Subject: Foot-operated hydraulic column for our salon chairs

Hello,

We build hairdressing chairs and need a hydraulic pump cylinder: the upright column between star base and seat that the stylist pumps by foot. We expect to take 4,000 a year. This is trade equipment at a middle price.

The stylist's hands are full, so raising, lowering and locking the seat against turning must all be done by foot. Unlocked, the seat turns freely. It must lock at any height, facing any way, and hold 20 N·m after no more than 120 N at the pedal.

Rated load is 200 kg, seat included, and 300 kg must do no harm. We need at least 120 mm of rise and 7 mm per tread, with at most 300 N on the pedal at rated load, centred. The chair should sink no faster than 0.15 m/s, and must still come down with the sitter 150 mm off the axis. Someone will stand on the pedal: allow 500 N downward.

Lowered, the column may stand 300 mm above the star base. Pedal and its pivot apart, keep it within 125 mm across, and the whole within 7 kg dry.

The base has a taper socket, 48 mm at the mouth, 1:20, 50 mm deep, with an M10 screw from below. The seat plate's socket is 26.8 mm at the mouth, 1:13 and 23 mm long, with an M10 safety bolt from above and a 6 mm guide pin 30 mm below the column's top.

The column stands in full view among wet hair, spray and cleaning water, so it should look bright and stay so. Plan for ten years: 80,000 raisings and lowerings, 30,000 lockings. We ship chairs filled with oil and lying down.

Regards,
Purchasing, salon chairs

# The design

**What the seat puts on the oil**

The seat plate fixes the ram at 26.8 mm. I pair it with a 30 mm bore, for which a stock cup seal exists. The bore has 707 mm², so 2,000 N needs 2.8 MPa, and 300 kg needs 4.2 MPa. A sitter 150 mm off the axis adds 2,000 N × 0.15 m = 300 N·m of bending.

**Ram and pump side by side in one tank**

The pump's return spring is 26 mm across and the ram's pressure tube 35 mm. With the ram on the column's axis, the tank bore would have to grow from 72 to about 89 mm. That adds roughly 1 kg of iron to base and head and breaks the 7 kg limit. So the ram stands 10 mm in front of the axis and the pump 22 mm behind it, in a 76 mm tank tube. The price is a seat that turns 10 mm off the base's centre.

A tank cast in iron is the other option. With a 6 mm wall it would weigh about 1 kg more than the 2 mm steel tube, which uses up the mass margin. The tube is clamped between base block and head by two M8 bolts. The pressure tube has 0.5 mm of end play, so the tank alone takes the clamping.

**What one tread is worth**

The pedal's tread is 276 mm from the cross shaft. A bent arm on the same shaft presses the pump's push rod at 62 mm. For a foot treading straight down, the ratio is 4.5 at rest and 4.1 at the bottom.

A 16 mm plunger with 30.5 mm of stroke lifts the ram 30.5 × (16/30)² = 8.7 mm. A 14 mm plunger gives 6.6 mm, too little. An 18 mm one needs about 270 N to lower the chair before any friction, which leaves almost nothing under 300 N. With 16 mm, pumping takes (569 N of oil force + 98 N of spring) / 4.15 = 161 N before friction.

A relief valve opens at 3.6 MPa. It returns the oil when the ram's collar meets the head at the top, and limits lifting to 3.6 × 707 = 2,550 N.

**Sinking on the same pedal**

A second pedal with its own release valve would need another linkage through the sealed head. Instead, the pumping pedal goes further. At 30.5 mm the arm meets a spring cap preloaded to about 127 N, which the foot feels as a step of some 30 N. Beyond it, at 31.2 mm, a pin under the plunger opens the delivery ball. At 31.5 mm a groove in the plunger joins the pump chamber to the tank, and at 33 mm the arm stops on the head.

The groove has 1.5 mm² and meters the descent: 1.5 mm² × 81 m/s × 0.6 / 707 mm² gives about 0.1 m/s. Two drawbacks follow. The chair rises one stroke before it sinks, and the step is light enough to tread through by mistake. The second stays open: the release spring needs more preload, as far as 300 N on the pedal allow, and treading trials have to show whether that is enough.

**A seat that people lean on**

The ram runs in a PTFE strip in the head and a bronze ring on its foot. At full height their centres are 52 mm apart, and every further millimetre of rise would take one away. I stop at 141 mm. There 300 N·m puts 5.8 kN on each guide, or 13 MPa on the ring. With friction of 0.07 and 0.1, that holds back 0.98 kN of the 2 kN load, so the chair still comes down.

**Stopping the swivel**

A pin in notches would lock only at set angles, and the notches would have to run through the ram's seals. A brake grips anywhere. Lifting the pedal 10° turns an eccentric of 1.75 mm throw on the cross shaft, which pushes a bronze pad against the ram. It locks 45° short of dead centre. There it holds itself if friction exceeds 1.24 / (8 + 10) = 0.07, so the pedal stays up until trodden down.

A 100 N lift gives 27 N·m at the shaft and, at friction 0.1, about 9 kN on the pad. That holds 2 × 0.1 × 9 kN × 13.4 mm = 24 N·m. The shaft's bronze bushes are eccentric by 0.5 mm. Turning them sets the lock and later takes up wear.

**Iron, tube and bar at 4,000 a year**

Patterns and one injection mould pay at this volume. The base block is grey iron, sand-cast, because turning its spigot from 80 mm bar would waste over 1 kg. Its oil passages are straight drillings closed by expander plugs. The head is ductile iron, cast with drafted tower and bearing block, then bored.

The ram is C45, ground and hard-chromed. The pressure tube is S355, honed right through. Plunger and push rod are hardened and ground C45, with undercuts at their shoulders. Valve bodies are turned from free-cutting hexagon bar. Pedal and arm are bent from rod, hardened, zinc-plated and baked, so they need generous bends and straight ends.

In view are a polished stainless sleeve and a chromed ABS cover with an even 2 mm wall. Screws that spray reaches are stainless.

Seals, guide strip, wiper, balls, clip, copper washers, plugs, strainer and screws are bought. The springs are coiled to size.

**Putting it together**

The base gets its plugs, valve springs, balls and delivery seat. The pump is built on the bench and screwed in over that seat, followed by intake and relief valves. Pressure tube, ram, tank and sleeve follow, then the head with its seals, push rod and release cap. The push rod only stands on the plunger, so the head needs no exact alignment with the pump.

After the tie bolts, the oil goes in with the ram half out. Pad, cross shaft, bushes and arm come next, and lock and release cap are set. Each column is proof-loaded with 300 kg. Cover and pedal go on last.

**Against the brief**

*Lifting.* 200 kg: met, the relief valve allows about 259 kg, centred. Rise: met, 141 mm. Lift per tread: met, 8.7 mm. Pedal force: (569 + 101 + 292) / 4.12 = 234 N when lowering, before friction. From the top stop, where the relief valve has to open first, it is (724 + 99 + 182) / 4.14 = 243 N. I estimate 270 N with friction, to be tested. 300 kg: to be tested. The pressure tube's thinnest wall, 0.98 mm, sees 4.2 × 15 / 0.98 = 64 MPa.

*Sinking.* Speed: about 0.1 m/s, to be tested. Sitter 150 mm off the axis: met by calculation. Raising the full load that far off is another matter: over roughly the last 40 mm the relief valve opens first.

*Locking.* Free turning: met, the pad has 0.2 mm of room at rest. 20 N·m: estimated 24 at a 100 N lift, to be tested, since it hangs on friction. At any height: missed with the chair fully lowered if the seat is flat from its socket's mouth, which lies 23 mm below the ram's top, while the pedal locks 21 mm below it. As the pad wears the pedal locks higher, and a flat seat must then be pumped up further first. The pedal must sit lower on the cross shaft; how low, depends on the seat's underside, which the buyer has yet to describe. A heave of 310 N would bring the pad to about 300 MPa, where bronze yields, and its edges dent sooner, so it must get a stronger bronze or a larger face.

*Standing on the pedal.* 500 N: met with the foot mid-tread, 250 N × 227 mm / 131 mm³ = 434 MPa in each hardened pedal leg, where C45 yields at 490 MPa or more, and 1,030 N × 48 mm / 98 mm³ = 504 MPa in each leg of the hardened arm, where 42CrMo4 bears 900 MPa. The cross shaft, weakened by its holes, and a foot at one end of the tread are to be worked out and tested, and may call for thicker pedal rod.

*Size and fit.* Lowered height: met, 268 mm above the star base. Width: met, about 112 mm over cover and screw heads. Mass: estimated 6.1 kg dry, to be weighed. Both tapers, the M10 threads and the pin hole: met.

*Service.* Water and looks: stainless, chrome, zinc and paint where it shows, to be tested. Ten years' duty: to be tested, above all pad and release spring. Shipping lying down: the tank is closed and sealed, leakage to be tested. Price: not costed.

design.py (build123d, millimetres) builds the pieces and their assembly, and ends with product, the parts list, where each made piece names the folder of its shop programs. Its other words: bodies: what moves as one, the first standing still; joins: how the copies of a body hold; joints: a tree, each at 0 in the pose drawn; after: joints that move first; holds_by: the pair that keeps a setting, or hand, or load; flexible: thin and springy; stops: copies that meet at the end of a range; followers: pushed along until they touch; springs: their two ends; order: each copy with the way it comes from, and how far; show: about six seconds of the product at work; stands: false if it is held, hung or bolted down; mounted: what a wall, door or bench holds; pushed: stays until it is moved on; part_of: the larger machine; carries: the load of its use; yearly: how many are made in a year; spec: the ratings, loads, sizes and flows of such a product. Part 1 of 2:

FILE: design.py
"""Foot-operated hydraulic pump for a salon chair: 200 kg, 141 mm between its stops, lowered by overtravel, locked by lifting the pedal."""
from math import asin, cos, degrees, pi, radians, sin, sqrt, tan

from build123d import *


RUN, LAP, PRESS = 0.05, 0.03, 0.04  # play of a running fit and of a fit that seals, interference of a press fit
EDGE, END_PLAY = 0.5, 0.5  # broken edge; the pressure tube is so much shorter than its room, which leaves the clamping to the tank
UNDERCUT, UNDERCUT_W = 0.4, 1.5  # where a ground diameter meets a shoulder

# Base block
SPIGOT_D, SPIGOT_H, SPIGOT_TAPER, SPIGOT_EDGE = 48, 46, 1 / 20, 1.5  # mates with the 48 mm taper socket of a five-star chair base
RIM_D, RIM_H = 80, 6
CHAIR_M, CHAIR_DEPTH = 10, 20  # M10 for the base screw and for the seat's safety bolt
BASE_H = 98
RAM_Y, PUMP_Y = -10, 22
RAM_FLOOR, RAM_ROOM, TUBE_FLOOR, CHAMBER_FLOOR = 51, 31, 59, 75  # pockets
VALVE_X, VALVE_Y = 21, 15  # intake valve on the right, relief valve on the left
PASSAGE_D, PASSAGE_DROP, PLUG_D, PLUG_L = 5, 19, 6, 6.5  # cross drillings under each valve, shut by ball expander plugs
BOLT_X, BOLT_M, BOLT_L, BOLT_TAP, BOLT_HOLE, BOLT_FACE = 27.5, 8, 110, 15, 9, 15  # tie bolts
COPPER_T, SPOT_DEPTH = 1, 6  # DIN 7603 sealing washers; counterbores that keep bolts and filler plug under the pump arm

# Tank and sleeve
TANK_D, TANK_WALL, TANK_L, LEAD_IN = 76, 2, 140, (0.7, 2)  # a lead-in for a seal is so wide and so long
SLEEVE_D, SLEEVE_WALL, SLEEVE_L = 78, 0.8, TANK_L - 1
TANK_BORE = TANK_D - 2 * TANK_WALL
REGISTER_D = TANK_BORE - 0.3
TANK_RING, TANK_CORD, TANK_GROOVE_D, TANK_GROOVE_W, BASE_GROOVE_Z, HEAD_GROOVE_Z = 67, 3, 67.2, 4, 64, 5.5  # O-rings
TUBE_RING, RAM_RING, ROD_RING, CORD, GROOVE_DEPTH, GROOVE_W = 33.5, 26.5, 11.5, 2.5, 2, 3.3  # O-rings in bores
TUBE_SEAL_Z, RAM_SEAL_Z, ROD_SEAL_Z = 70, 40.5, 6
RIM_TOP = SPIGOT_H + RIM_H

# Ram
RAM_D, RAM_L, TAPER_L, RAM_TAPER, RAM_EDGE = 26.8, 258, 23, 1 / 13, 1.5  # mates with the 26.8 mm, 1:13 socket of a seat plate
CROSS_D, CROSS_SINK, CROSS_DROP, CROSS_TURN, RAM_SINK = 6, 7.5, 30, -35, 13
SEAT_TAP = 16
STROKE, RAISED = 141, 46
BORE, FOOT_D, FOOT_L, CUP_L, CUP_LIP = 30, 22, 16, 6, 0.4  # foot for a 30 x 22 x 6 piston cup
COLLAR_D, COLLAR_T = 29.7, 3.5  # backs the cup, and is the top stop
GUIDE_L, GUIDE_WEB, OIL_SLOT_W, OIL_SLOT_DEPTH = 14.4, 5, 4, 1.5  # the guide ring is also the thrust bearing of the lowered chair
FOOT_M, FOOT_BOLT_L, FOOT_TAP, FOOT_HOLE, FOOT_HEAD_D, FOOT_SUNK = 6, 16, 14, 6.6, 13.44, 0.5  # ISO 10642 screw
RAM_LOW = RAM_FLOOR + GUIDE_WEB
RAM_STOP = RAM_LOW + FOOT_L + COLLAR_T + STROKE

# Pressure tube
TUBE_D, SOCKET_D, TUBE_END, TUBE_L = 35, 34, 42, RAM_STOP - TUBE_FLOOR - END_PLAY
DRAIN_W, DRAIN_DEPTH = 4, 1  # a notch and a groove vent the room over the cup

# Head, measured from its underside
REGISTER_H, FLANGE_H, FLANGE_D, HEAD_H, DRAFT, CAST_R = 12, 9, 78.2, 84, 1.5, 3
TOWER_D, RAM_BORE, BOSS_D, STOP_Y, CAST_STOCK = 41, 26.9, 22, 14, 2
BLOCK_W, BLOCK_FRONT, BLOCK_BACK, BLOCK_H = 48, -56, -17, 71  # bearing block
CHEEKS, CHEEK_Z, CHEEK_END, CHEEK_R, WAIST = 36, 33, -19, 10, 39.5  # milled for the bushes, and less deeply for the pump arm's legs
STRIP_W, STRIP_T, STRIP_PLAY, STRIP_TOP, STRIP_LAND = 15, 1.5, 0.2, 79, 27.5  # groove for a 15 x 1.5 guide strip
WIPER_D, WIPER_T, WIPER_H = 33, 3.5, 5  # seat for a 27 x 33 x 3.5/5 wiper
FILLER_AT, FILLER_L = (-20, 16), 8  # DIN 908 plug
HEAD_Z = RIM_TOP + TANK_L - REGISTER_H
DECK = REGISTER_H + FLANGE_H
STRIP_D = RAM_D + RUN + 2 * STRIP_T

# Pump; the barrel is measured from its sealing face, the plunger from its face
PLUNGER_D, PLUNGER_L, PIN_D, PIN_L, TIP_D, TIP_L, TRAVEL = 16, 63, 3, 19.5, 6, 0.5, 33  # the push rod bears on the tip alone
DAMPER_D, DAMPER_L, DAMPER_BORE = 18.3, 4, 18.5  # this head keeps the plunger in its barrel, and the oil round it slows the pedal's return
LAND, BLEED_W, BLEED_DEPTH, BLEED_L = 36.5, 2, 0.8, 21  # the groove that meters the descent
CLIP_D, CLIP_OUTSIDE, CLIP_T, CLIP_MOUTH, CLIP_Z = 12, 23, 1.3, 10.2, 59  # DIN 6799 clip
BARREL_D, BARREL_H, HONED_L, BARREL_M, BARREL_THREAD, BARREL_AF, BARREL_HEX = 21, 36.5, 16, 22, 12, 24, 5
BARREL_WASHER_D, BARREL_WASHER_T = 27, 1.5  # the hexagon is tightened on this DIN 7603 washer, which seals the pump chamber
SEAT_D, SEAT_T, SEAT_BORE = 26, 1.5, 16.1  # the return spring's seats
ROD_D, ROD_L, ROD_HEAD_D, ROD_HEAD_T, ROD_SINK = 12, 55.5, 16, 2, 14  # push rod
BARREL_Z, BARREL_TAP = BASE_H + BARREL_WASHER_T, BARREL_THREAD - BARREL_WASHER_T + 2
PLUNGER_Z = HEAD_Z - ROD_HEAD_T - PLUNGER_L
SEAT_Z = PLUNGER_Z + CLIP_Z - SEAT_T
BOSS_H = ROD_L - TRAVEL
RETURN_SPRING = dict(wire=2, outer=SEAT_D, active_coils=10, free_length=122, fitted_length=SEAT_Z - BARREL_Z - BARREL_HEX)

# Release stop, measured from the head's underside: a preloaded cap ends the pumping stroke, and lowering takes a harder tread
PUMP_TRAVEL, CAP_AT, CAP_TOP, CAP_ROOM, CAP_FLOOR, CAP_TRAVEL = 30.5, (17.5, 15.5), 25.9, 17, 2.5, 3  # its pocket is blind
CAP_D, CAP_T, CAP_BORE, CAP_RIM_D, CAP_RIM_T = 14.5, 3.5, 12.5, 16.6, 3.5
CAP_CROWN = 10  # the arm presses toward this sphere's centre, which lies on the cap's axis in the middle of its guide
CAP_M, CAP_SCREW_L, CAP_KEY_W, CAP_KEY_DEPTH = 18, 12, 3, 1.5  # the hollow screw guides the cap in its plain bore, and sets its height by the rim
CAP_SPOT_D, CAP_SPOT_Z, CAP_TAP_Z = 19, 20, 7  # spot face and end of the pocket's thread
CAP_L, CAP_SCREW_Z = CAP_TOP - CAP_FLOOR - CAP_TRAVEL, CAP_FLOOR + CAP_TRAVEL + CAP_RIM_T + CAP_SCREW_L
CAP_SAG = CAP_CROWN - sqrt(CAP_CROWN**2 - ((CAP_D - RUN) / 2) ** 2)
RELEASE_SPRING = dict(wire=2.2, outer=12, active_coils=4.5, free_length=22.2, fitted_length=CAP_TOP - CAP_T - CAP_FLOOR)

# Valves, measured down from the face that each is screwed into
VALVE_M, FINE_PITCH, VALVE_L, VALVE_TAP, VALVE_AF, VALVE_HEX, VALVE_BORE = 10, 1, 13, 14, 13, 4, 4.5
CENTRING_L, NECK_DEPTH, NECK_L, NIPPLE_D, NIPPLE_L, STRAINER_L = 0.6, 0.7, 2.6, 8, 5, 14  # a land centres the washer
BALL_D, BALL_ROOM, POCKET_D, POCKET_DEPTH = 7, 18.5, 6.5, 26
BALL_DROP = VALVE_L - COPPER_T + BALL_D / sqrt(2) - VALVE_BORE / 2 - EDGE
BALL_LIFT = BALL_ROOM - BALL_DROP - sqrt(BALL_D**2 - POCKET_D**2) / 2
VALVE_SPRING = dict(wire=0.45, outer=5.8, active_coils=8, free_length=10)
VALVE_SPRING["fitted_length"] = round(POCKET_DEPTH - BALL_DROP - sqrt(BALL_D**2 - (VALVE_SPRING["outer"] - 2 * VALVE_SPRING["wire"]) ** 2) / 2, 2)
VALVES = [(0, PUMP_Y, CHAMBER_FLOOR), (VALVE_X, VALVE_Y, BASE_H)]  # delivery, intake
HALF_CHORD = round(sqrt((REGISTER_D / 2) ** 2 - (VALVE_Y - PLUG_D / 2) ** 2))
PASSAGES = [  # mouth, direction and length
    ((0, REGISTER_D / 2, CHAMBER_FLOOR - PASSAGE_DROP), (0, -1, 0), REGISTER_D / 2 - RAM_Y - BORE / 2 + 2),
    ((-HALF_CHORD, VALVE_Y, BASE_H - PASSAGE_DROP), (1, 0, 0), HALF_CHORD + VALVE_X)]
PLUG_SUNK = (0.5, 3)

# Relief valve, measured up from its sealing face: at the top stop it lets the oil back to the tank
RELIEF_BAR, RELIEF_L, RELIEF_H, RELIEF_SEAT, RELIEF_BALL, RELIEF_LIFT = 36, 9, 28, 2.5, 5, 2
RELIEF_TAP, RELIEF_ROOM, RELIEF_FEED = 9.5, 11.5, 4  # its port in the base block
RELIEF_M, RELIEF_SCREW_L, RELIEF_THREAD, RELIEF_BORE, RELIEF_DEPTH, OUTLET_D, OUTLET_Z = 8, 8, 11, 6.8, 25, 3, 5
DRILL_POINT = 0.18  # length of a 140 degree point, in diameters
RELIEF_BALL_Z = RELIEF_H - RELIEF_DEPTH - DRILL_POINT * (RELIEF_BORE - RELIEF_SEAT) + sqrt(RELIEF_BALL**2 - RELIEF_SEAT**2) / 2
RELIEF_SPRING = dict(wire=0.8, outer=5.5, active_coils=9, free_length=18)
RELIEF_SPRING_Z = RELIEF_BALL_Z + sqrt(RELIEF_BALL**2 - (RELIEF_SPRING["outer"] - 2 * RELIEF_SPRING["wire"]) ** 2) / 2
RELIEF_SPRING["fitted_length"] = round(RELIEF_H - RELIEF_SCREW_L - RELIEF_SPRING_Z, 2)

# Cross shaft, pedal, pump arm and brake; the pedal stands lifted, in its lock, and rests about level
SHAFT_D, SHAFT_L, SHAFT_Y, SHAFT_Z, SHAFT_EDGE = 20, 124, -38, 232, 1
PEDAL_D, PEDAL_X, PEDAL_UP, PEDAL_L, PEDAL_TAIL, CRANK = 11, 46.5, 14, 275, 13, 25
PEDAL_R, CRANK_L = 20, 50  # bend radius and length of the cranked end
PEDAL_HOLE, PEDAL_SINK, PINCH_M, PINCH_L = 11.2, 14, 8, 12  # the long legs spring into their holes
ARM_D, ARM_X, ARM_L, ARM_R, ARM_UP, ARM_M, ARM_SCREW_L = 10, 25.5, 62, 16, 18, 5, 5  # locked, the arm has room under the cover to follow the pad's wear
ARM_HOLE, ARM_SLOT = 10.2, 11.2  # oblong holes take the scatter of the bent legs
CAM_D, CAM_W, THROW, CAM_LOCKED = 16, 14, 1.75, -45  # the eccentric locks so far short of dead centre, where it holds itself
WINDOW_W, WINDOW_H, PAD_W, PAD_H, PAD_HORN, PAD_HOLLOW = 12, 14, 11.8, 13.2, 1, 1.2  # the pad cradles the eccentric and floats with it
BUSH_D, BUSH_L, BUSH_THROW, BUSH_FLANGE_D, BUSH_FLANGE_T = 24, 10.5, 0.5, 37, 2  # turning the eccentric bushes sets the lock and takes up wear
BUSH_M, BUSH_SCREW_L, BUSH_TAP, BUSH_WASHER_T = 4, 10, 9, 0.5  # a screw under the shaft clamps each flange to its cheek, clear of the bearing
BUSH_CIRCLE, BUSH_SLOT_W, BUSH_TURN = 30.5, 4.5, 55  # the flange's curved slot lets the bush turn so far each way
BUSH_SCREW_Z = SHAFT_Z + BUSH_THROW - BUSH_CIRCLE / 2
DRAG_RING, DRAG_GROOVE_D, DRAG_X = 16, 16.2, 13.5  # O-rings that keep the grease in and brake the pedal's swing
ARM_SET = ARM_UP - PEDAL_UP
REST, PUMPED, RELEASED = (degrees(asin((HEAD_Z + ROD_L - down + ARM_D / 2 - SHAFT_Z) / ARM_L)) - ARM_UP for down in (0, PUMP_TRAVEL, TRAVEL))
CAM_AT = Vector(THROW, 0).rotate(Axis.Z, CAM_LOCKED - ARM_UP)
PAD_Y = SHAFT_Y + THROW * cos(radians(CAM_LOCKED)) + CAM_D / 2 - PAD_HOLLOW
PAD_Z = SHAFT_Z + THROW * sin(radians(CAM_LOCKED))
PAD_T = RAM_Y - RAM_D / 2 - PAD_Y
PAD_FREE = THROW * (cos(radians(CAM_LOCKED)) - cos(radians(CAM_LOCKED + REST)))

# Cover, measured from its rim
COVER_Z, COVER_H, COVER_D, COVER_DRAFT, COVER_R = 188, 81, 79, 1, 3
BAND_D, BAND_H, LIP_D, LIP_H, COVER_HOLE = 83, 15, 32, 1.5, 28.5
NOSE_W, NOSE_Y, NOSE_H, NOSE_R, BLEND_R = 68.5, -60, 67, 4, 1.5
COVER_WALL, SLOT_W = 2, 22
SCREW_M, SCREW_L, SCREW_TAP, SCREW_HOLE, SCREW_Z, SCREW_TURNS = 4, 8, 8, 4.5, 196.5, (65, 115)  # two screws at the back

ON_END = (Align.CENTER, Align.CENTER, Align.MIN)
HANGING = (Align.CENTER, Align.CENTER, Align.MAX)


def tap_drill(m):
    """Diameter and extra depth of the drilling under a coarse thread."""
    return {4: (3.3, 2.5), 5: (4.2, 2.5), 6: (5, 3), 8: (6.8, 4), 10: (8.5, 5)}[m]


def drilled(d, depth):
    """A hole down from the current locations, with its drill point."""
    with BuildSketch(Plane.XZ) as section:
        Polygon((0, 0), (0, -depth - DRILL_POINT * d), (d / 2, -depth), (d / 2, 0), align=None)
    with BuildPart() as drill:
        revolve(section.sketch)
    add(drill.part, mode=Mode.SUBTRACT)


def bored(d, depth):
    """A flat-bottomed hole down from the current locations."""
    Cylinder(d / 2, depth, align=HANGING, mode=Mode.SUBTRACT)


def tapped(m, depth):
    bored(m, depth)
    drilled(tap_drill(m)[0], depth + tap_drill(m)[1])


def seal_groove(d):
    Cylinder(d / 2 + GROOVE_DEPTH, GROOVE_W, mode=Mode.SUBTRACT)


def tank_groove(z):
    """Corners of a tank O-ring's groove in a half section, going up."""
    low, high = z - TANK_GROOVE_W / 2, z + TANK_GROOVE_W / 2
    return (REGISTER_D / 2, low), (TANK_GROOVE_D / 2, low), (TANK_GROOVE_D / 2, high), (REGISTER_D / 2, high)


def undercut(r, z):
    """Corners of the undercut over a shoulder in a half section, going up."""
    return (r - UNDERCUT, z), (r - UNDERCUT, z + UNDERCUT_W), (r, z + UNDERCUT_W)


def radial(d, z, turn):
    """On a diameter d at height z, facing outward."""
    return Rot(0, 0, turn) * Location((d / 2, 0, z), (0, 90, 0))


def facing(at, inward):
    return Plane(at, z_dir=-Vector(inward)).location


def rims(part, z):
    return part.edges().filter_by(GeomType.CIRCLE).filter_by_position(Axis.Z, z - 0.01, z + 0.01).sort_by(SortBy.RADIUS)


def make_base_block():
    with BuildPart() as base:
        with BuildSketch(Plane.XZ):
            tip, spigot = (SPIGOT_D - SPIGOT_TAPER * SPIGOT_H) / 2, SPIGOT_D / 2
            Polygon((0, 0), (tip, 0), (spigot, SPIGOT_H), (RIM_D / 2, SPIGOT_H), (RIM_D / 2, RIM_TOP), (REGISTER_D / 2, RIM_TOP),
                    *tank_groove(BASE_GROOVE_Z), (REGISTER_D / 2, BASE_H), (0, BASE_H), align=None)
        revolve()
        chamfer(rims(base, 0), SPIGOT_EDGE)
        chamfer([rims(base, z)[-1] for z in (SPIGOT_H, RIM_TOP, BASE_H)], EDGE)
        with Locations(Rot(180, 0, 0)):
            tapped(CHAIR_M, CHAIR_DEPTH)
        with Locations((0, RAM_Y, BASE_H)):
            bored(SOCKET_D, BASE_H - TUBE_FLOOR)
            bored(RAM_ROOM, BASE_H - RAM_FLOOR)
        with Locations((0, RAM_Y, TUBE_SEAL_Z)):
            seal_groove(SOCKET_D)
        with Locations((0, PUMP_Y, BASE_H)):
            bored(BARREL_M, BARREL_TAP)
            bored(BARREL_M - FINE_PITCH, BASE_H - CHAMBER_FLOOR)
        with Locations(*VALVES):
            bored(VALVE_M, VALVE_TAP)
            bored(VALVE_M - FINE_PITCH, BALL_ROOM)
            bored(POCKET_D, POCKET_DEPTH)
        with Locations((-VALVE_X, VALVE_Y, BASE_H)):
            bored(VALVE_M, RELIEF_TAP)
            bored(VALVE_M - FINE_PITCH, RELIEF_ROOM)
            drilled(RELIEF_FEED, PASSAGE_DROP)
        with Locations((BOLT_X, 0, BASE_H), (-BOLT_X, 0, BASE_H)):
            tapped(BOLT_M, BOLT_TAP)
        for (mouth, way, length), sunk in zip(PASSAGES, PLUG_SUNK):
            with Locations(facing(mouth, way)):
                drilled(PLUG_D, PLUG_L + sunk)
                drilled(PASSAGE_D, length)
    return base.part


def make_tank_tube():
    with BuildPart() as tube:
        with BuildSketch(Plane.XZ):
            r, (wide, long) = TANK_BORE / 2, LEAD_IN
            Polygon((r + wide, 0), (TANK_D / 2, 0), (TANK_D / 2, TANK_L), (r + wide, TANK_L), (r, TANK_L - long), (r, long), align=None)
        revolve()
    return tube.part


def make_ring(outside, bore, length):
    """Sleeve, washers, and the room that a coil spring takes."""
    with BuildPart() as ring:
        with BuildSketch():
            Circle(outside / 2)
            Circle(bore / 2, mode=Mode.SUBTRACT)
        extrude(amount=length)
    return ring.part


def make_sleeve():
    return make_ring(SLEEVE_D, SLEEVE_D - 2 * SLEEVE_WALL, SLEEVE_L)


def make_pressure_tube():
    with BuildPart() as tube:
        with BuildSketch(Plane.XZ):
            r, end, (wide, long) = BORE / 2, (SOCKET_D - RUN) / 2, LEAD_IN
            Polygon((r, 0), (end - wide, 0), (end, long), (end, TUBE_END), (TUBE_D / 2, TUBE_END + EDGE), (TUBE_D / 2, TUBE_L - TUBE_END - EDGE),
                    (end, TUBE_L - TUBE_END), (end, TUBE_L - long), (end - wide, TUBE_L), (r + wide, TUBE_L), (r, TUBE_L - long), align=None)
        revolve()
        with BuildSketch(Plane.YZ.offset(end - DRAIN_DEPTH)):
            with Locations((0, TUBE_L)):
                SlotCenterToCenter(2 * TUBE_END, DRAIN_W, rotation=90)
        extrude(amount=TUBE_D, mode=Mode.SUBTRACT)
        with Locations(radial(TUBE_D, TUBE_L, 0)):
            bored(DRAIN_W, TUBE_D / 2)
    return tube.part


def head_casting():
    """Tower, bearing block and push rod boss on a plate, from which the flange is turned."""
    deck, block, block_l = Plane.XY.offset(DECK), (0, (BLOCK_FRONT + BLOCK_BACK) / 2), BLOCK_BACK - BLOCK_FRONT
    with BuildPart() as cast:
        with BuildSketch(deck):
            Circle(FLANGE_D / 2 + CAST_R)
            with Locations(block):
                RectangleRounded(BLOCK_W + 3 * CAST_R, block_l + 3 * CAST_R, 3 * CAST_R)
        extrude(amount=-2 * CAST_R, taper=DRAFT)
        with BuildSketch(deck), Locations(block):
            RectangleRounded(BLOCK_W, block_l, 2 * CAST_R)
        extrude(amount=BLOCK_H - DECK, taper=DRAFT)
        with BuildSketch(deck), Locations((0, RAM_Y)):
            Circle(TOWER_D / 2)
        extrude(amount=HEAD_H - DECK, taper=DRAFT)
        with BuildSketch(deck):
            SlotCenterPoint((0, PUMP_Y / 2), (0, PUMP_Y), BOSS_D)
        extrude(amount=BOSS_H + CAST_STOCK - DECK, taper=DRAFT)
        fillet(cast.faces().filter_by(Plane.XY).filter_by_position(Axis.Z, DECK - 0.1, DECK + 0.1)[0].inner_wires()[0].edges(), CAST_R)
    return cast.part

def make_head():
    with BuildPart() as head:
        add(head_casting())
        add(make_ring(2 * FLANGE_D, FLANGE_D, DECK + CAST_R + EDGE), mode=Mode.SUBTRACT)
        with Locations((0, STOP_Y + BOSS_D / 2, BOSS_H)):  # the pump arm's stop
            Box(2 * BOSS_D, BOSS_D, HEAD_H, align=ON_END, mode=Mode.SUBTRACT)
        with BuildSketch(Plane.XZ):
            Polygon((0, 0), (REGISTER_D / 2 - EDGE, 0), (REGISTER_D / 2, EDGE), *tank_groove(HEAD_GROOVE_Z), (REGISTER_D / 2, REGISTER_H),
                    (FLANGE_D / 2, REGISTER_H), (FLANGE_D / 2, DECK), (0, DECK), align=None)
        revolve()
        with BuildSketch(Plane.XY.offset(CHEEK_Z)):
            with GridLocations(WAIST + BLOCK_W, 0, 2, 1):
                Rectangle(BLOCK_W, 2 * FLANGE_D)
            with Locations((0, BLOCK_FRONT)), GridLocations(CHEEKS + 2 * CHEEK_R, 0, 2, 1):
                SlotCenterToCenter(2 * (CHEEK_END - BLOCK_FRONT), 2 * CHEEK_R, rotation=90)
        extrude(amount=HEAD_H, mode=Mode.SUBTRACT)
        with Locations(facing((0, RAM_Y, 0), (0, 0, 1))):
            bored(RAM_BORE, HEAD_H)
            CounterSinkHole(SOCKET_D / 2, SOCKET_D / 2 + EDGE, RAM_STOP - HEAD_Z, 90)
        with Locations((0, RAM_Y, RAM_SEAL_Z)):
            seal_groove(RAM_D)
        with Locations((0, RAM_Y, STRIP_TOP)):
            bored(STRIP_D, STRIP_W + STRIP_PLAY)
        with Locations((0, RAM_Y, HEAD_H)):
            CounterBoreHole(STRIP_LAND / 2, WIPER_D / 2, WIPER_T, HEAD_H - STRIP_TOP)
        with Locations(facing((0, PUMP_Y, 0), (0, 0, 1))):
            CounterSinkHole(ROD_D / 2, ROD_SINK / 2, counter_sink_angle=90)
        with Locations((0, PUMP_Y, ROD_SEAL_Z)):
            seal_groove(ROD_D)
        with Locations((0, SHAFT_Y, SHAFT_Z + BUSH_THROW - HEAD_Z)):
            Cylinder(BUSH_D / 2, BLOCK_W, rotation=(0, 90, 0), mode=Mode.SUBTRACT)
        with Locations(*[facing((side * CHEEKS / 2, SHAFT_Y, BUSH_SCREW_Z - HEAD_Z), (-side, 0, 0)) for side in (1, -1)]):
            tapped(BUSH_M, BUSH_TAP)
        with BuildSketch(Plane.XZ.offset(-RAM_Y)), Locations((0, PAD_Z - HEAD_Z)):  # window for the brake pad
            SlotOverall(WINDOW_H, WINDOW_W, rotation=90)
        extrude(amount=RAM_Y - BLOCK_FRONT, mode=Mode.SUBTRACT)
        with Locations((BOLT_X, 0, DECK + CAST_R), (-BOLT_X, 0, DECK + CAST_R)):
            CounterBoreHole(BOLT_HOLE / 2, BOLT_FACE / 2, CAST_R + SPOT_DEPTH)
        with Locations((*FILLER_AT, DECK + CAST_R)):
            CounterBoreHole(VALVE_M / 2, BOLT_FACE / 2, CAST_R + SPOT_DEPTH)
        with Locations((*CAP_AT, CHEEK_Z)):
            bored(CAP_SPOT_D, CHEEK_Z - CAP_SPOT_Z)
            bored(CAP_M, CHEEK_Z - CAP_TAP_Z)
            bored(CAP_ROOM, CHEEK_Z - CAP_FLOOR)
        with Locations(*[radial(FLANGE_D, SCREW_Z - HEAD_Z, turn) for turn in SCREW_TURNS]):
            tapped(SCREW_M, SCREW_TAP)
    return head.part


def make_ram():
    with BuildPart() as ram:
        with BuildSketch(Plane.XZ):
            foot, r, collar = (FOOT_D - RUN) / 2, RAM_D / 2, FOOT_L + COLLAR_T
            Polygon((0, 0), (foot, 0), (foot, FOOT_L), (COLLAR_D / 2, FOOT_L), (COLLAR_D / 2, collar), *undercut(r, collar),
                    (r, RAM_L - TAPER_L), (r - TAPER_L * RAM_TAPER / 2, RAM_L), (0, RAM_L), align=None)
        revolve()
        chamfer(rims(ram, RAM_L), RAM_EDGE)
        chamfer(rims(ram, 0), EDGE)
        with Locations((0, 0, RAM_L)):
            tapped(CHAIR_M, SEAT_TAP)
            Cone(0, RAM_SINK / 2, RAM_SINK / 2, align=HANGING, mode=Mode.SUBTRACT)
        with Locations(Rot(180, 0, 0)):
            tapped(FOOT_M, FOOT_TAP)
        with Locations(*[radial(RAM_D, RAM_L - CROSS_DROP, turn) for turn in (0, 180)]):  # for the seat's guide pin
            CounterSinkHole(CROSS_D / 2, CROSS_SINK / 2, counter_sink_angle=90)
    return ram.part


def make_guide_ring():
    with BuildPart() as ring:
        Cylinder((BORE - RUN) / 2, GUIDE_L, align=ON_END)
        chamfer(rims(ring, 0), EDGE)
        with Locations((0, 0, GUIDE_L)):
            bored(FOOT_D, GUIDE_L - GUIDE_WEB)
        with Locations(Rot(180, 0, 0)):
            CounterSinkHole(FOOT_HOLE / 2, FOOT_HEAD_D / 2 + FOOT_SUNK, counter_sink_angle=90)
        Box(2 * BORE, OIL_SLOT_W, OIL_SLOT_DEPTH, align=ON_END, mode=Mode.SUBTRACT)  # lets the oil under the landed ram
    return ring.part


def make_plunger():
    with BuildPart() as plunger:
        with BuildSketch(Plane.XZ):
            r, shoulder = (PLUNGER_D - LAP) / 2, PLUNGER_L - TIP_L
            Polygon((0, -PIN_L), (PIN_D / 2, -PIN_L), (PIN_D / 2, 0), (DAMPER_D / 2, 0), (DAMPER_D / 2, DAMPER_L), *undercut(r, DAMPER_L),
                    (r, shoulder), (TIP_D / 2, shoulder), (TIP_D / 2, PLUNGER_L), (0, PLUNGER_L), align=None)
        revolve()
        chamfer(rims(plunger, shoulder)[-1], EDGE)
        with Locations((0, 0, CLIP_Z)):
            add(make_ring(DAMPER_D, CLIP_D, CLIP_T + RUN), mode=Mode.SUBTRACT)
        with BuildSketch(Plane.YZ.offset(PLUNGER_D / 2 - BLEED_DEPTH)):
            with Locations((0, LAND + BLEED_L / 2)):
                SlotOverall(BLEED_L, BLEED_W, rotation=90)
        extrude(amount=BLEED_DEPTH, mode=Mode.SUBTRACT)
    return plunger.part


def make_push_rod():
    with BuildPart() as rod:
        with BuildSketch(Plane.XZ):
            r = (ROD_D - RUN) / 2
            Polygon((0, -ROD_HEAD_T), (ROD_HEAD_D / 2, -ROD_HEAD_T), (ROD_HEAD_D / 2, 0), *undercut(r, 0), (r, ROD_L), (0, ROD_L), align=None)
        revolve()
        chamfer(rims(rod, ROD_L), EDGE)
    return rod.part


def make_spring_seat():
    with BuildPart() as seat:
        Cylinder(SEAT_D / 2, SEAT_T, align=ON_END)
        Cylinder(BARREL_D / 2, SEAT_T, align=HANGING)
        Hole(SEAT_BORE / 2)
    return seat.part


def make_release_cap():
    """Its top at z = 0."""
    with BuildPart() as cap:
        with BuildSketch(Plane.XZ):
            with BuildLine():
                r, rim = (CAP_D - RUN) / 2, CAP_RIM_T - CAP_L
                RadiusArc((0, 0), (r, -CAP_SAG), CAP_CROWN)
                Polyline((r, -CAP_SAG), (r, rim), (CAP_RIM_D / 2, rim), (CAP_RIM_D / 2, -CAP_L), (0, -CAP_L), (0, 0))
            make_face()
        revolve()
        with Locations(facing((0, 0, -CAP_L), (0, 0, 1))):
            bored(CAP_BORE, CAP_L - CAP_T)
    return cap.part


def make_release_screw():
    """Its top at z = 0, slotted for a tubular key."""
    with BuildPart() as screw:
        Cylinder(CAP_M / 2, CAP_SCREW_L, align=HANGING)
        chamfer(rims(screw, -CAP_SCREW_L), EDGE)
        Hole(CAP_D / 2)
        chamfer(rims(screw, -CAP_SCREW_L)[0], EDGE / 2)
        Box(2 * CAP_M, CAP_KEY_W, CAP_KEY_DEPTH, align=HANGING, mode=Mode.SUBTRACT)
    return screw.part


def screw_in(m, length, af, height):
    """A hexagon over a fine thread with its relief."""
    with BuildPart() as body:
        with BuildSketch(Plane.XZ):
            Polygon((0, 0), (0, -length), (m / 2, -length), (m / 2, -NECK_L), (m / 2 - NECK_DEPTH, -NECK_L),
                    (m / 2 - NECK_DEPTH, -CENTRING_L), (m / 2, -CENTRING_L), (m / 2, 0), align=None)
        revolve()
        chamfer(rims(body, -length), EDGE)
        with BuildSketch():
            RegularPolygon(af / 2, 6, major_radius=False)
        extrude(amount=height)
    return body.part


def make_pump_barrel():
    with BuildPart() as barrel:
        add(screw_in(BARREL_M, BARREL_THREAD, BARREL_AF, BARREL_HEX))
        Cylinder(BARREL_D / 2, BARREL_H, align=ON_END)
        add(make_ring(2 * SEAT_D, SEAT_D, BARREL_HEX), mode=Mode.SUBTRACT)  # the corners clear the tank
        chamfer(rims(barrel, BARREL_H), EDGE)
        with Locations(facing((0, 0, -BARREL_THREAD), (0, 0, 1))):
            CounterBoreHole(PLUNGER_D / 2, DAMPER_BORE / 2, BARREL_THREAD + BARREL_H - HONED_L)
        chamfer(rims(barrel, -BARREL_THREAD)[0], EDGE / 2)
    return barrel.part


def make_relief_body():
    with BuildPart() as body:
        add(screw_in(VALVE_M, RELIEF_L, VALVE_AF, RELIEF_H))
        Hole(RELIEF_SEAT / 2)
        with Locations((0, 0, RELIEF_H)):
            bored(RELIEF_M, RELIEF_THREAD)
            drilled(RELIEF_BORE, RELIEF_DEPTH)
        with Locations(radial(0, OUTLET_Z, 90)):
            Hole(OUTLET_D / 2)
    return body.part


def make_delivery_seat():
    with BuildPart() as seat:
        add(screw_in(VALVE_M, VALVE_L, VALVE_AF, VALVE_HEX))
        Hole(VALVE_BORE / 2)
        chamfer(rims(seat, -VALVE_L)[0], EDGE)  # the ball's seat
    return seat.part


def make_intake_fitting():
    with BuildPart() as fitting:
        add(make_delivery_seat())
        with Locations((0, 0, VALVE_HEX)):
            add(make_ring(NIPPLE_D, VALVE_BORE, NIPPLE_L))
        chamfer(rims(fitting, VALVE_HEX + NIPPLE_L)[-1], EDGE)
    return fitting.part


def make_cross_shaft():
    """Along X, with the pump arm's holes along Y."""
    with BuildPart() as shaft:
        with BuildSketch(Plane.YZ):
            Circle((SHAFT_D - RUN) / 2)
        extrude(amount=SHAFT_L / 2, both=True)
        chamfer(shaft.edges().filter_by(GeomType.CIRCLE), SHAFT_EDGE)
        with BuildSketch(Plane.YZ):
            Circle(SHAFT_D)
            with Locations(CAM_AT):
                Circle((CAM_D - RUN) / 2, mode=Mode.SUBTRACT)
        extrude(amount=CAM_W / 2, both=True, mode=Mode.SUBTRACT)
        with BuildSketch(Plane.XZ), GridLocations(2 * ARM_X, 0, 2, 1):
            SlotOverall(ARM_SLOT, ARM_HOLE)
        extrude(amount=SHAFT_D, both=True, mode=Mode.SUBTRACT)
        for side in (1, -1):
            with Locations(radial(2 * DRAG_X - GROOVE_W, 0, 90 - 90 * side)):
                add(make_ring(2 * SHAFT_D, DRAG_GROOVE_D, GROOVE_W), mode=Mode.SUBTRACT)
            with Locations(*[Rot(-ARM_SET, 0, 0) * facing((side * PEDAL_X, way * SHAFT_D / 2, 0), (0, -way, 0)) for way in (1, -1)]):
                CounterSinkHole(PEDAL_HOLE / 2, PEDAL_SINK / 2, counter_sink_angle=90)
            with Locations(facing((side * SHAFT_L / 2, 0, 0), (-side, 0, 0))):
                bored(PINCH_M, SHAFT_L / 2 - PEDAL_X)
            with Locations((side * ARM_X, 0, SHAFT_D / 2)):
                bored(ARM_M, SHAFT_D / 2)
    return shaft.part


def make_shaft_bush():
    """Its thick side toward +X."""
    with BuildPart() as bush:
        with BuildSketch():
            Circle(BUSH_FLANGE_D / 2)
            with BuildLine(mode=Mode.PRIVATE):
                arc = CenterArc((0, 0), BUSH_CIRCLE / 2, 180 - BUSH_TURN, 2 * BUSH_TURN)
            SlotArc(arc, BUSH_SLOT_W, mode=Mode.SUBTRACT)
            with Locations((BUSH_CIRCLE / 2, 0)):  # for the pin that turns it
                Circle(BUSH_SLOT_W / 2, mode=Mode.SUBTRACT)
        extrude(amount=-BUSH_FLANGE_T)
        Cylinder((BUSH_D - RUN) / 2, BUSH_L, align=ON_END)
        chamfer(rims(bush, BUSH_L), EDGE / 2)
        with Locations((-BUSH_THROW, 0, BUSH_L)):
            CounterSinkHole(SHAFT_D / 2, SHAFT_D / 2 + EDGE, counter_sink_angle=90)
    return bush.part


def make_loop(d, radius, half):
    """A rod bent through the corners of its left half, and on through their mirror image."""
    with BuildPart() as loop:
        with BuildLine() as path:
            FilletPolyline(*half, *[(-x, y, z) for x, y, z in half[::-1]], radius=radius)
        with BuildSketch(Plane(half[0], z_dir=(0, 1, 0))):
            Circle(d / 2)
        sweep(path=path.wire())
        chamfer(loop.edges().group_by(Axis.Y)[0], EDGE)
    return loop.part


def make_pedal():
    knee, drop = PEDAL_L - CRANK_L * cos(radians(CRANK)), CRANK_L * sin(radians(CRANK))
    return make_loop(PEDAL_D, PEDAL_R, [(-PEDAL_X, -PEDAL_TAIL, 0), (-PEDAL_X, knee, 0), (-PEDAL_X, PEDAL_L, -drop)])


def make_pump_arm():
    return make_loop(ARM_D, ARM_R, [(-ARM_X, -SHAFT_D / 2, 0), (-ARM_X, ARM_L, 0)])


def make_brake_pad():
    """Its back at z = 0; hollowed to the eccentric behind and to the ram in front."""
    with BuildPart() as pad:
        with BuildSketch():
            SlotOverall(PAD_H, PAD_W, rotation=90)
        extrude(amount=PAD_T + PAD_HORN)
        with Locations((0, 0, PAD_HOLLOW - CAM_D / 2)):
            Cylinder(CAM_D / 2, 2 * PAD_W, rotation=(0, 90, 0), mode=Mode.SUBTRACT)
        with Locations((0, 0, PAD_T + RAM_D / 2)):
            Cylinder(RAM_D / 2, 2 * PAD_H, rotation=(90, 0, 0), mode=Mode.SUBTRACT)
    return pad.part


def cover_body(inset):
    """The cover's outside, or with its wall as inset the room in it."""
    with BuildPart() as body:
        with BuildSketch():
            Circle(COVER_D / 2 - inset + BAND_H * tan(radians(COVER_DRAFT)))
        extrude(amount=COVER_H - inset, taper=COVER_DRAFT)
        fillet(rims(body, COVER_H - inset), COVER_R - inset)
        with BuildPart() as nose:
            with BuildSketch(), Locations((0, NOSE_Y / 2)):
                RectangleRounded(NOSE_W - 2 * inset, -NOSE_Y - 2 * inset, NOSE_R - inset)
            extrude(amount=NOSE_H - inset, taper=COVER_DRAFT)
            fillet(nose.edges().group_by(Axis.Z)[-1], COVER_R - inset)
        fillet(body.edges(Select.NEW).filter_by(lambda edge: edge.center().Z > 1), BLEND_R)
        with BuildPart() as band:
            with BuildSketch():
                Circle(BAND_D / 2 - inset)
            extrude(amount=BAND_H - inset, taper=COVER_DRAFT)
            if not inset:
                fillet(rims(band, BAND_H), BLEND_R)
    return body.part


def cover_as_moulded():
    with BuildPart() as cover:
        add(cover_body(0))
        with Locations((0, RAM_Y, COVER_H)):
            Cylinder(LIP_D / 2, LIP_H, align=ON_END)
        fillet(rims(cover, COVER_H + LIP_H), LIP_H - EDGE)
        add(cover_body(COVER_WALL), mode=Mode.SUBTRACT)
        with Locations((0, RAM_Y, COVER_H)):
            Hole(COVER_HOLE / 2)
        with BuildSketch(Plane.YZ):  # slots that drop over the shaft
            with Locations((SHAFT_Y, SHAFT_Z - COVER_Z)):
                Circle(SLOT_W / 2)
                Trapezoid(SLOT_W + 2 * (SHAFT_Z - COVER_Z) * tan(radians(1)), SHAFT_Z - COVER_Z, 89, align=(Align.CENTER, Align.MAX))
        extrude(amount=NOSE_W, both=True, mode=Mode.SUBTRACT)
    return cover.part


def make_cover():
    with BuildPart() as cover:
        add(cover_as_moulded())
        with Locations(*[radial(BAND_D, SCREW_Z - COVER_Z, turn) for turn in SCREW_TURNS]):
            bored(SCREW_HOLE, 2 * COVER_WALL)
    return cover.part


def make_spring(sizes):
    return make_ring(sizes["outer"], sizes["outer"] - 2 * sizes["wire"], sizes["fitted_length"])


# Bought parts
def make_screw(m, length, head_d=0, head_h=0, key=0):
    """Socket screw; without a head, a set screw."""
    with BuildPart() as screw:
        Cylinder(m / 2, length, align=HANGING)
        chamfer(rims(screw, -length), m / 13)
        if head_d:
            Cylinder(head_d / 2, head_h, align=ON_END)
        chamfer(rims(screw, head_h)[-1], m / 13)
        with BuildSketch(Plane.XY.offset(head_h)):
            RegularPolygon((key or m / 2) / 2, 6, major_radius=False)
        extrude(amount=-m / 2, mode=Mode.SUBTRACT)
    return screw.part


def make_pan_screw():
    with BuildPart() as screw:
        Cylinder(SCREW_M, 3.1, align=ON_END)
        fillet(rims(screw, 3.1), 1.7)
        Cylinder(SCREW_M / 2, SCREW_L, align=HANGING)
        with Locations((0, 0, 3.1)):
            for turn in (0, 90):
                Box(SCREW_M, 1, 1.8, rotation=(0, 0, turn), align=HANGING, mode=Mode.SUBTRACT)
    return screw.part


def make_cup_bolt():
    with BuildPart() as bolt:
        Cylinder(FOOT_M / 2, FOOT_BOLT_L, align=HANGING)
        Cone(0, FOOT_HEAD_D / 2, FOOT_HEAD_D / 2, align=HANGING)
        with BuildSketch():
            RegularPolygon(2, 6, major_radius=False)
        extrude(amount=-2.5, mode=Mode.SUBTRACT)
    return bolt.part


def make_clip():
    with BuildPart() as clip:
        add(make_ring(CLIP_OUTSIDE, CLIP_D, CLIP_T))
        with Locations((CLIP_OUTSIDE / 2, 0)):
            Box(CLIP_OUTSIDE, CLIP_MOUTH, CLIP_T, align=ON_END, mode=Mode.SUBTRACT)
    return clip.part


def make_guide_strip():
    """Cut from the roll with a slanting gap."""
    with BuildPart() as strip:
        add(make_ring(STRIP_D, STRIP_D - 2 * STRIP_T, STRIP_W))
        with Locations((STRIP_D / 2, 0, STRIP_W / 2)):
            Box(STRIP_W, 2, 2 * STRIP_W, rotation=(30, 0, 0), mode=Mode.SUBTRACT)
    return strip.part


def make_wiper():
    """Its lip is drawn as free, and its steel case as one with the rubber"""
    with BuildPart() as wiper:
        with BuildSketch(Plane.XZ):
            inner, outer = RAM_D / 2, (WIPER_D + PRESS) / 2
            Polygon((inner + 0.6, 0), (outer, 0), (outer, WIPER_T), (inner + 1.5, WIPER_T), (inner + 0.3, WIPER_H),
                    (inner - CUP_LIP, WIPER_H), (inner + 0.6, WIPER_T / 2), align=None)
        revolve()
    return wiper.part

def make_plug():
    """A ball driven into its sleeve, drawn as one"""
    with BuildPart() as plug:
        Cylinder(PLUG_D / 2, PLUG_L, align=HANGING)
        chamfer(rims(plug, -PLUG_L), EDGE / 2)
        bored(PLUG_D - 1.5, 1)
    return plug.part


def make_o_ring(bore, cord):
    return Torus((bore + cord) / 2, cord / 2)


def make_cup_seal():
    """Its lips point down, and are drawn as free."""
    with BuildPart() as cup:
        with BuildSketch(Plane.XZ):
            inner, outer = FOOT_D / 2, BORE / 2
            Polygon((inner, 0), (inner, -CUP_L / 2), (inner - CUP_LIP, -CUP_L), (inner + 0.5, -CUP_L), ((inner + outer) / 2, -CUP_L / 2),
                    (outer - 0.5, -CUP_L), (outer + CUP_LIP, -CUP_L), (outer, -CUP_L / 2), (outer, 0), align=None)
        revolve()
    return cup.part


def make_strainer():
    with BuildPart() as strainer:
        Cylinder(NIPPLE_D / 2 + 0.6, STRAINER_L, align=ON_END)
        fillet(rims(strainer, STRAINER_L), 1)
        Cylinder(NIPPLE_D / 2 - PRESS, STRAINER_L - 1, align=ON_END, mode=Mode.SUBTRACT)
        with Locations(*[radial(0, z, turn) for z in range(NIPPLE_L + 3, STRAINER_L - 2, 3) for turn in (0, 60, 120)]):
            Hole(1)
    return strainer.part


if __name__ == "__main__":
    head, pump, cap = Pos(0, 0, HEAD_Z), Pos(0, PUMP_Y), Pos(*CAP_AT, HEAD_Z)
    ram = Location((0, RAM_Y, RAM_LOW + RAISED), (0, 0, CROSS_TURN))
    shaft = Location((0, SHAFT_Y, SHAFT_Z), (ARM_UP, 0, 0))
    pedal = shaft * Rot(-ARM_SET, 0, 0)
    valves, relief = [Pos(at) for at in VALVES], Pos(-VALVE_X, VALVE_Y, BASE_H + COPPER_T)
    bolts, filler = [head * Pos(side * BOLT_X, 0, DECK - SPOT_DEPTH) for side in (1, -1)], head * Pos(*FILLER_AT, DECK - SPOT_DEPTH)
    bushes = [Plane((side * CHEEKS / 2, SHAFT_Y, SHAFT_Z + BUSH_THROW), x_dir=(0, 0, 1), z_dir=(-side, 0, 0)).location for side in (1, -1)]
    clamps = [at * Location((-BUSH_CIRCLE / 2, 0, -BUSH_FLANGE_T), (180, 0, 0)) for at in bushes]
    band = BAND_D - 2 * (SCREW_Z - COVER_Z - SCREW_M) * tan(radians(COVER_DRAFT))
    assembly = Compound(children=[
        Pos() * make_base_block(),  # Base block-1
        *[facing(mouth, way) * Pos(0, 0, -sunk) * make_plug() for (mouth, way, _), sunk in zip(PASSAGES, PLUG_SUNK)],  # Passage plug
        *[at * Pos(0, 0, -POCKET_DEPTH) * make_spring(VALVE_SPRING) for at in valves],  # Valve spring
        *[at * Pos(0, 0, -BALL_DROP) * Sphere(BALL_D / 2) for at in valves],  # Valve ball
        *[at * make_ring(13.5, 10.2, COPPER_T) for at in (*valves, relief * Pos(0, 0, -COPPER_T), filler)],  # Valve washer
        valves[0] * Pos(0, 0, COPPER_T) * make_delivery_seat(),  # Delivery seat-1
        valves[1] * Pos(0, 0, COPPER_T) * make_intake_fitting(),  # Intake fitting-1
        valves[1] * Pos(0, 0, COPPER_T + VALVE_HEX) * make_strainer(),  # Strainer-1
        relief * make_relief_body(),  # Relief body-1
        relief * Pos(0, 0, RELIEF_BALL_Z) * Sphere(RELIEF_BALL / 2),  # Relief ball-1
        relief * Pos(0, 0, RELIEF_SPRING_Z) * make_spring(RELIEF_SPRING),  # Relief spring-1
        relief * Pos(0, 0, RELIEF_H) * make_screw(RELIEF_M, RELIEF_SCREW_L),  # Relief screw-1
        pump * Pos(0, 0, BASE_H) * make_ring(BARREL_WASHER_D, BARREL_M + 0.2, BARREL_WASHER_T),  # Barrel washer-1
        pump * Pos(0, 0, BARREL_Z) * make_pump_barrel(),  # Pump barrel-1
        pump * Pos(0, 0, PLUNGER_Z) * make_plunger(),  # Plunger-1
        pump * Pos(0, 0, BARREL_Z + BARREL_HEX) * make_spring(RETURN_SPRING),  # Return spring-1
        pump * Pos(0, 0, SEAT_Z) * make_spring_seat(),  # Spring seat-1
        pump * Pos(0, 0, SEAT_Z + SEAT_T) * make_clip(),  # Plunger clip-1
        Pos(0, RAM_Y, TUBE_SEAL_Z) * make_o_ring(TUBE_RING, CORD),  # Tube O-ring-1
        Pos(0, RAM_Y, TUBE_FLOOR) * make_pressure_tube(),  # Pressure tube-1
        ram * make_ram(),  # Ram-1
        ram * Pos(0, 0, FOOT_L) * make_cup_seal(),  # Cup seal-1
        ram * Pos(0, 0, -GUIDE_WEB) * make_guide_ring(),  # Guide ring-1
        ram * Location((0, 0, FOOT_SUNK - GUIDE_WEB), (180, 0, 0)) * make_cup_bolt(),  # Cup bolt-1
        *[Pos(0, 0, z) * make_o_ring(TANK_RING, TANK_CORD) for z in (BASE_GROOVE_Z, HEAD_Z + HEAD_GROOVE_Z)],  # Tank O-ring
        Pos(0, 0, RIM_TOP) * make_tank_tube(),  # Tank tube-1
        Pos(0, 0, RIM_TOP) * make_sleeve(),  # Sleeve-1
        head * make_head(),  # Head-1
        head * Pos(0, RAM_Y, RAM_SEAL_Z) * make_o_ring(RAM_RING, CORD),  # Ram O-ring-1
        head * Pos(0, RAM_Y, STRIP_TOP - STRIP_W - STRIP_PLAY) * make_guide_strip(),  # Guide strip-1
        head * Pos(0, RAM_Y, HEAD_H - WIPER_T) * make_wiper(),  # Wiper-1
        head * pump * Pos(0, 0, ROD_SEAL_Z) * make_o_ring(ROD_RING, CORD),  # Rod O-ring-1
        head * pump * make_push_rod(),  # Push rod-1
        cap * Pos(0, 0, CAP_FLOOR) * make_spring(RELEASE_SPRING),  # Release spring-1
        cap * Pos(0, 0, CAP_TOP) * make_release_cap(),  # Release cap-1
        cap * Pos(0, 0, CAP_SCREW_Z) * make_release_screw(),  # Release screw-1
        *[at * make_ring(14, 8.2, COPPER_T) for at in bolts],  # Bolt washer
        *[at * Pos(0, 0, COPPER_T) * make_screw(BOLT_M, BOLT_L, 13, 8, 6) for at in bolts],  # Tie bolt
        filler * Pos(0, 0, COPPER_T) * make_screw(VALVE_M, FILLER_L, 14, 3),  # Filler plug-1
        Location((0, PAD_Y, PAD_Z), (-90, 0, 0)) * make_brake_pad(),  # Brake pad-1
        shaft * make_cross_shaft(),  # Cross shaft-1
        *[shaft * radial(2 * DRAG_X, 0, turn) * make_o_ring(DRAG_RING, CORD) for turn in (0, 180)],  # Shaft O-ring
        *[at * make_shaft_bush() for at in bushes],  # Shaft bush
        *[at * make_ring(8, 4.3, BUSH_WASHER_T) for at in clamps],  # Bush washer
        *[at * Pos(0, 0, BUSH_WASHER_T) * make_screw(BUSH_M, BUSH_SCREW_L, 7, 4, 3) for at in clamps],  # Bush screw
        shaft * make_pump_arm(),  # Pump arm-1
        *[shaft * Pos(side * ARM_X, 0, ARM_D / 2 + ARM_SCREW_L) * make_screw(ARM_M, ARM_SCREW_L) for side in (1, -1)],  # Arm screw
        Pos(0, 0, COVER_Z) * make_cover(),  # Cover-1
        *[radial(band, SCREW_Z, turn) * make_pan_screw() for turn in SCREW_TURNS],  # Cover screw
        pedal * make_pedal(),  # Pedal-1
        *[pedal * radial(2 * (PEDAL_X + PINCH_L) + PEDAL_D, 0, turn) * make_screw(PINCH_M, PINCH_L) for turn in (0, 180)],  # Pedal screw
    ])

UP, DOWN, X, Y = [0, 0, 1], [0, 0, -1], [1, 0, 0], [0, 1, 0]
RAM_PARTS = ["Ram-1", "Cup seal-1", "Guide ring-1", "Cup bolt-1"]
ALONG_PEDAL, ALONG_ARM, OVER_ARM = (Vector(way).rotate(Axis.X, turn) for way, turn in ((Y, PEDAL_UP), (Y, ARM_UP), (UP, ARM_UP)))
STEP = PUMP_TRAVEL * (PLUNGER_D / BORE) ** 2  # the ram's rise in one stroke
LOAD = 2000
PRESSURE = round(10 * LOAD / (pi * BORE**2 / 4))
IN_TANK, IN_CHAMBER, UNDER_RAM = [-24, -16, BASE_H + 10], [0, PUMP_Y, CHAMBER_FLOOR + 10], [0, RAM_Y, RAM_FLOOR + 3]


def relief_at(z):
    return [-VALVE_X, VALVE_Y, BASE_H + COPPER_T + z]


def made(folder, material, finish):
    return {"folder": folder, "material": material, "finish": finish}


def bought(name, material, finish, thread=None):
    threads = {"threads": [{"male": True, "d": thread[0], "pitch": thread[1], "from": [0, 0, 0], "to": [0, 0, -thread[2]]}]} if thread else {}
    return {"bought": name, "material": material, "finish": finish, **threads}


def put(*copies, way=UP, travel=40):
    return {"put": list(copies), "from": list(way), "travel": travel}


def screwed_in(folder, material, m, length, finish="steel", neck=NECK_L):
    return {**made(folder, material, finish), "threads": [{"male": True, "d": m, "pitch": FINE_PITCH, "from": [0, 0, -neck], "to": [0, 0, -length]}]}


product = {
    "name": "Foot-operated hydraulic pump for a salon chair",
    "yearly": 4000,
    "part_of": "salon chair",
    "stands": False,
    "mounted": ["Base block-1"],
    "pieces": {
        "Base block": made("base_block", "cast iron", "black paint"),
        "Head": made("head", "ductile iron", "blackened steel"),  # phosphated
        "Tank tube": made("tank_tube", "mild steel S235", "blackened steel"),  # phosphated
        "Sleeve": made("sleeve", "stainless steel 304", "chrome"),
        "Pressure tube": made("pressure_tube", "structural steel S355", "steel"),
        "Ram": made("ram", "steel C45", "steel"),  # satin hard chrome on the ground steel
        "Guide ring": made("guide_ring", "phosphor bronze", "bronze"),
        "Plunger": made("plunger", "steel C45", "steel"),
        "Push rod": made("push_rod", "steel C45", "steel"),
        "Spring seat": made("spring_seat", "free-cutting steel 11SMnPb30", "steel"),
        "Pump barrel": screwed_in("pump_barrel", "steel C45", BARREL_M, BARREL_THREAD),
        "Delivery seat": screwed_in("delivery_seat", "free-cutting steel 11SMnPb30", VALVE_M, VALVE_L),
        "Intake fitting": screwed_in("intake_fitting", "free-cutting steel 11SMnPb30", VALVE_M, VALVE_L),
        "Relief body": screwed_in("relief_body", "free-cutting steel 11SMnPb30", VALVE_M, RELIEF_L),
        "Release cap": made("release_cap", "steel C45", "blackened steel"),  # phosphated
        "Release screw": screwed_in("release_screw", "phosphor bronze", CAP_M, CAP_SCREW_L, "bronze", neck=0),
        "Return spring": made("return_spring", "spring steel", "steel"),
        "Valve spring": made("valve_spring", "spring steel", "steel"),
        "Relief spring": made("relief_spring", "spring steel", "steel"),
        "Release spring": made("release_spring", "spring steel", "steel"),
        "Shaft bush": made("shaft_bush", "phosphor bronze", "bronze"),
        "Cross shaft": made("cross_shaft", "alloy steel 42CrMo4", "chrome"),
        "Brake pad": made("brake_pad", "phosphor bronze", "bronze"),
        "Pump arm": made("pump_arm", "alloy steel 42CrMo4", "zinc steel"),
        "Pedal": made("pedal", "steel C45", "zinc steel"),
        "Cover": made("cover", "ABS", "chrome"),
        "Passage plug": bought(f"ball expander sealing plug {PLUG_D} x {PLUG_L}", "steel", "zinc steel"),
        "Valve ball": {"bought": f"BALL {BALL_D}"},
        "Relief ball": {"bought": f"BALL {RELIEF_BALL}"},
        "Valve washer": bought("DIN 7603 sealing washer 10 x 13.5 x 1", "copper", "copper"),
        "Barrel washer": bought(f"DIN 7603 sealing washer {BARREL_M} x {BARREL_WASHER_D} x {BARREL_WASHER_T}", "copper", "copper"),
        "Bolt washer": bought("DIN 7603 sealing washer 8 x 14 x 1", "copper", "copper"),
        "Strainer": bought("wire mesh thimble strainer, 8 mm bore", "stainless steel 304", "stainless steel"),
        "Filler plug": bought("DIN 908 screw plug M10 x 1", "steel", "zinc steel", (VALVE_M, FINE_PITCH, FILLER_L)),
        "Cup seal": bought("NBR piston cup seal 30 x 22 x 6", "rubber NBR", "black rubber"),
        "Wiper": bought("NBR press-in wiper 27 x 33 x 3.5/5", "rubber NBR", "black rubber"),
        "Guide strip": {**bought("bronze-filled PTFE guide strip 15 x 1.5", "PTFE", "brown plastic"), "flexible": True},
        "Plunger clip": {"bought": f"DIN6799 {CLIP_D}"},
        "Cup bolt": {"bought": f"ISO10642 M{FOOT_M}x{FOOT_BOLT_L}"},
        "Tank O-ring": bought(f"ORING {TANK_RING}x{TANK_CORD}", "rubber NBR", "black rubber"),
        "Tube O-ring": bought(f"ORING {TUBE_RING}x{CORD}", "rubber NBR", "black rubber"),
        "Ram O-ring": bought(f"ORING {RAM_RING}x{CORD}", "rubber NBR", "black rubber"),
        "Rod O-ring": bought(f"ORING {ROD_RING}x{CORD}", "rubber NBR", "black rubber"),
        "Shaft O-ring": bought(f"ORING {DRAG_RING}x{CORD}", "rubber NBR", "black rubber"),
        "Tie bolt": {"bought": f"ISO4762 M{BOLT_M}x{BOLT_L}"},
        "Relief screw": {"bought": f"ISO4026 M{RELIEF_M}x{RELIEF_SCREW_L}", "finish": "blackened steel"},
        "Arm screw": {"bought": f"ISO4026 M{ARM_M}x{ARM_SCREW_L}", "finish": "blackened steel"},
        # spray and cleaning water reach these, so they are A2 stainless
        "Bush screw": bought(f"ISO4762 M{BUSH_M}x{BUSH_SCREW_L}", "stainless steel 304", "stainless steel"),
        "Bush washer": bought(f"ISO 7092 small washer M{BUSH_M}", "stainless steel 304", "stainless steel"),
        "Pedal screw": bought(f"ISO4026 M{PINCH_M}x{PINCH_L}", "stainless steel 304", "blackened steel"),  # black-oxidised
        "Cover screw": bought(f"ISO7045 M{SCREW_M}x{SCREW_L}", "stainless steel 304", "stainless steel"),
    },
    "bodies": {
        "frame": ["Base block-1"],
        "ram": RAM_PARTS,
        "pedal": ["Cross shaft-1", "Shaft O-ring-1", "Shaft O-ring-2", "Pump arm-1", "Arm screw-1", "Arm screw-2", "Pedal-1", "Pedal screw-1", "Pedal screw-2"],
        "push rod": ["Push rod-1"],
        "plunger": ["Plunger-1", "Spring seat-1", "Plunger clip-1"],
        "release cap": ["Release cap-1"],
        "delivery ball": ["Valve ball-1"],
        "intake ball": ["Valve ball-2"],
        "relief ball": ["Relief ball-1"],
        "pad": ["Brake pad-1"],
    },
    "joins": [
        ["Wiper-1", "Head-1", "press"],
        ["Strainer-1", "Intake fitting-1", "crimp"],
        *[[f"Passage plug-{n}", "Base block-1", "crimp"] for n in (1, 2)],  # its ball swages the sleeve outward into the bore
        ["Sleeve-1", "Tank tube-1", "glue"],  # beads of elastic adhesive fill the gap
        # anaerobic compound locks and seals these threads
        *[[f"Arm screw-{n}", "Cross shaft-1", "glue"] for n in (1, 2)],
        ["Cup bolt-1", "Ram-1", "glue"], ["Relief screw-1", "Relief body-1", "glue"], ["Release screw-1", "Head-1", "glue"],
    ],
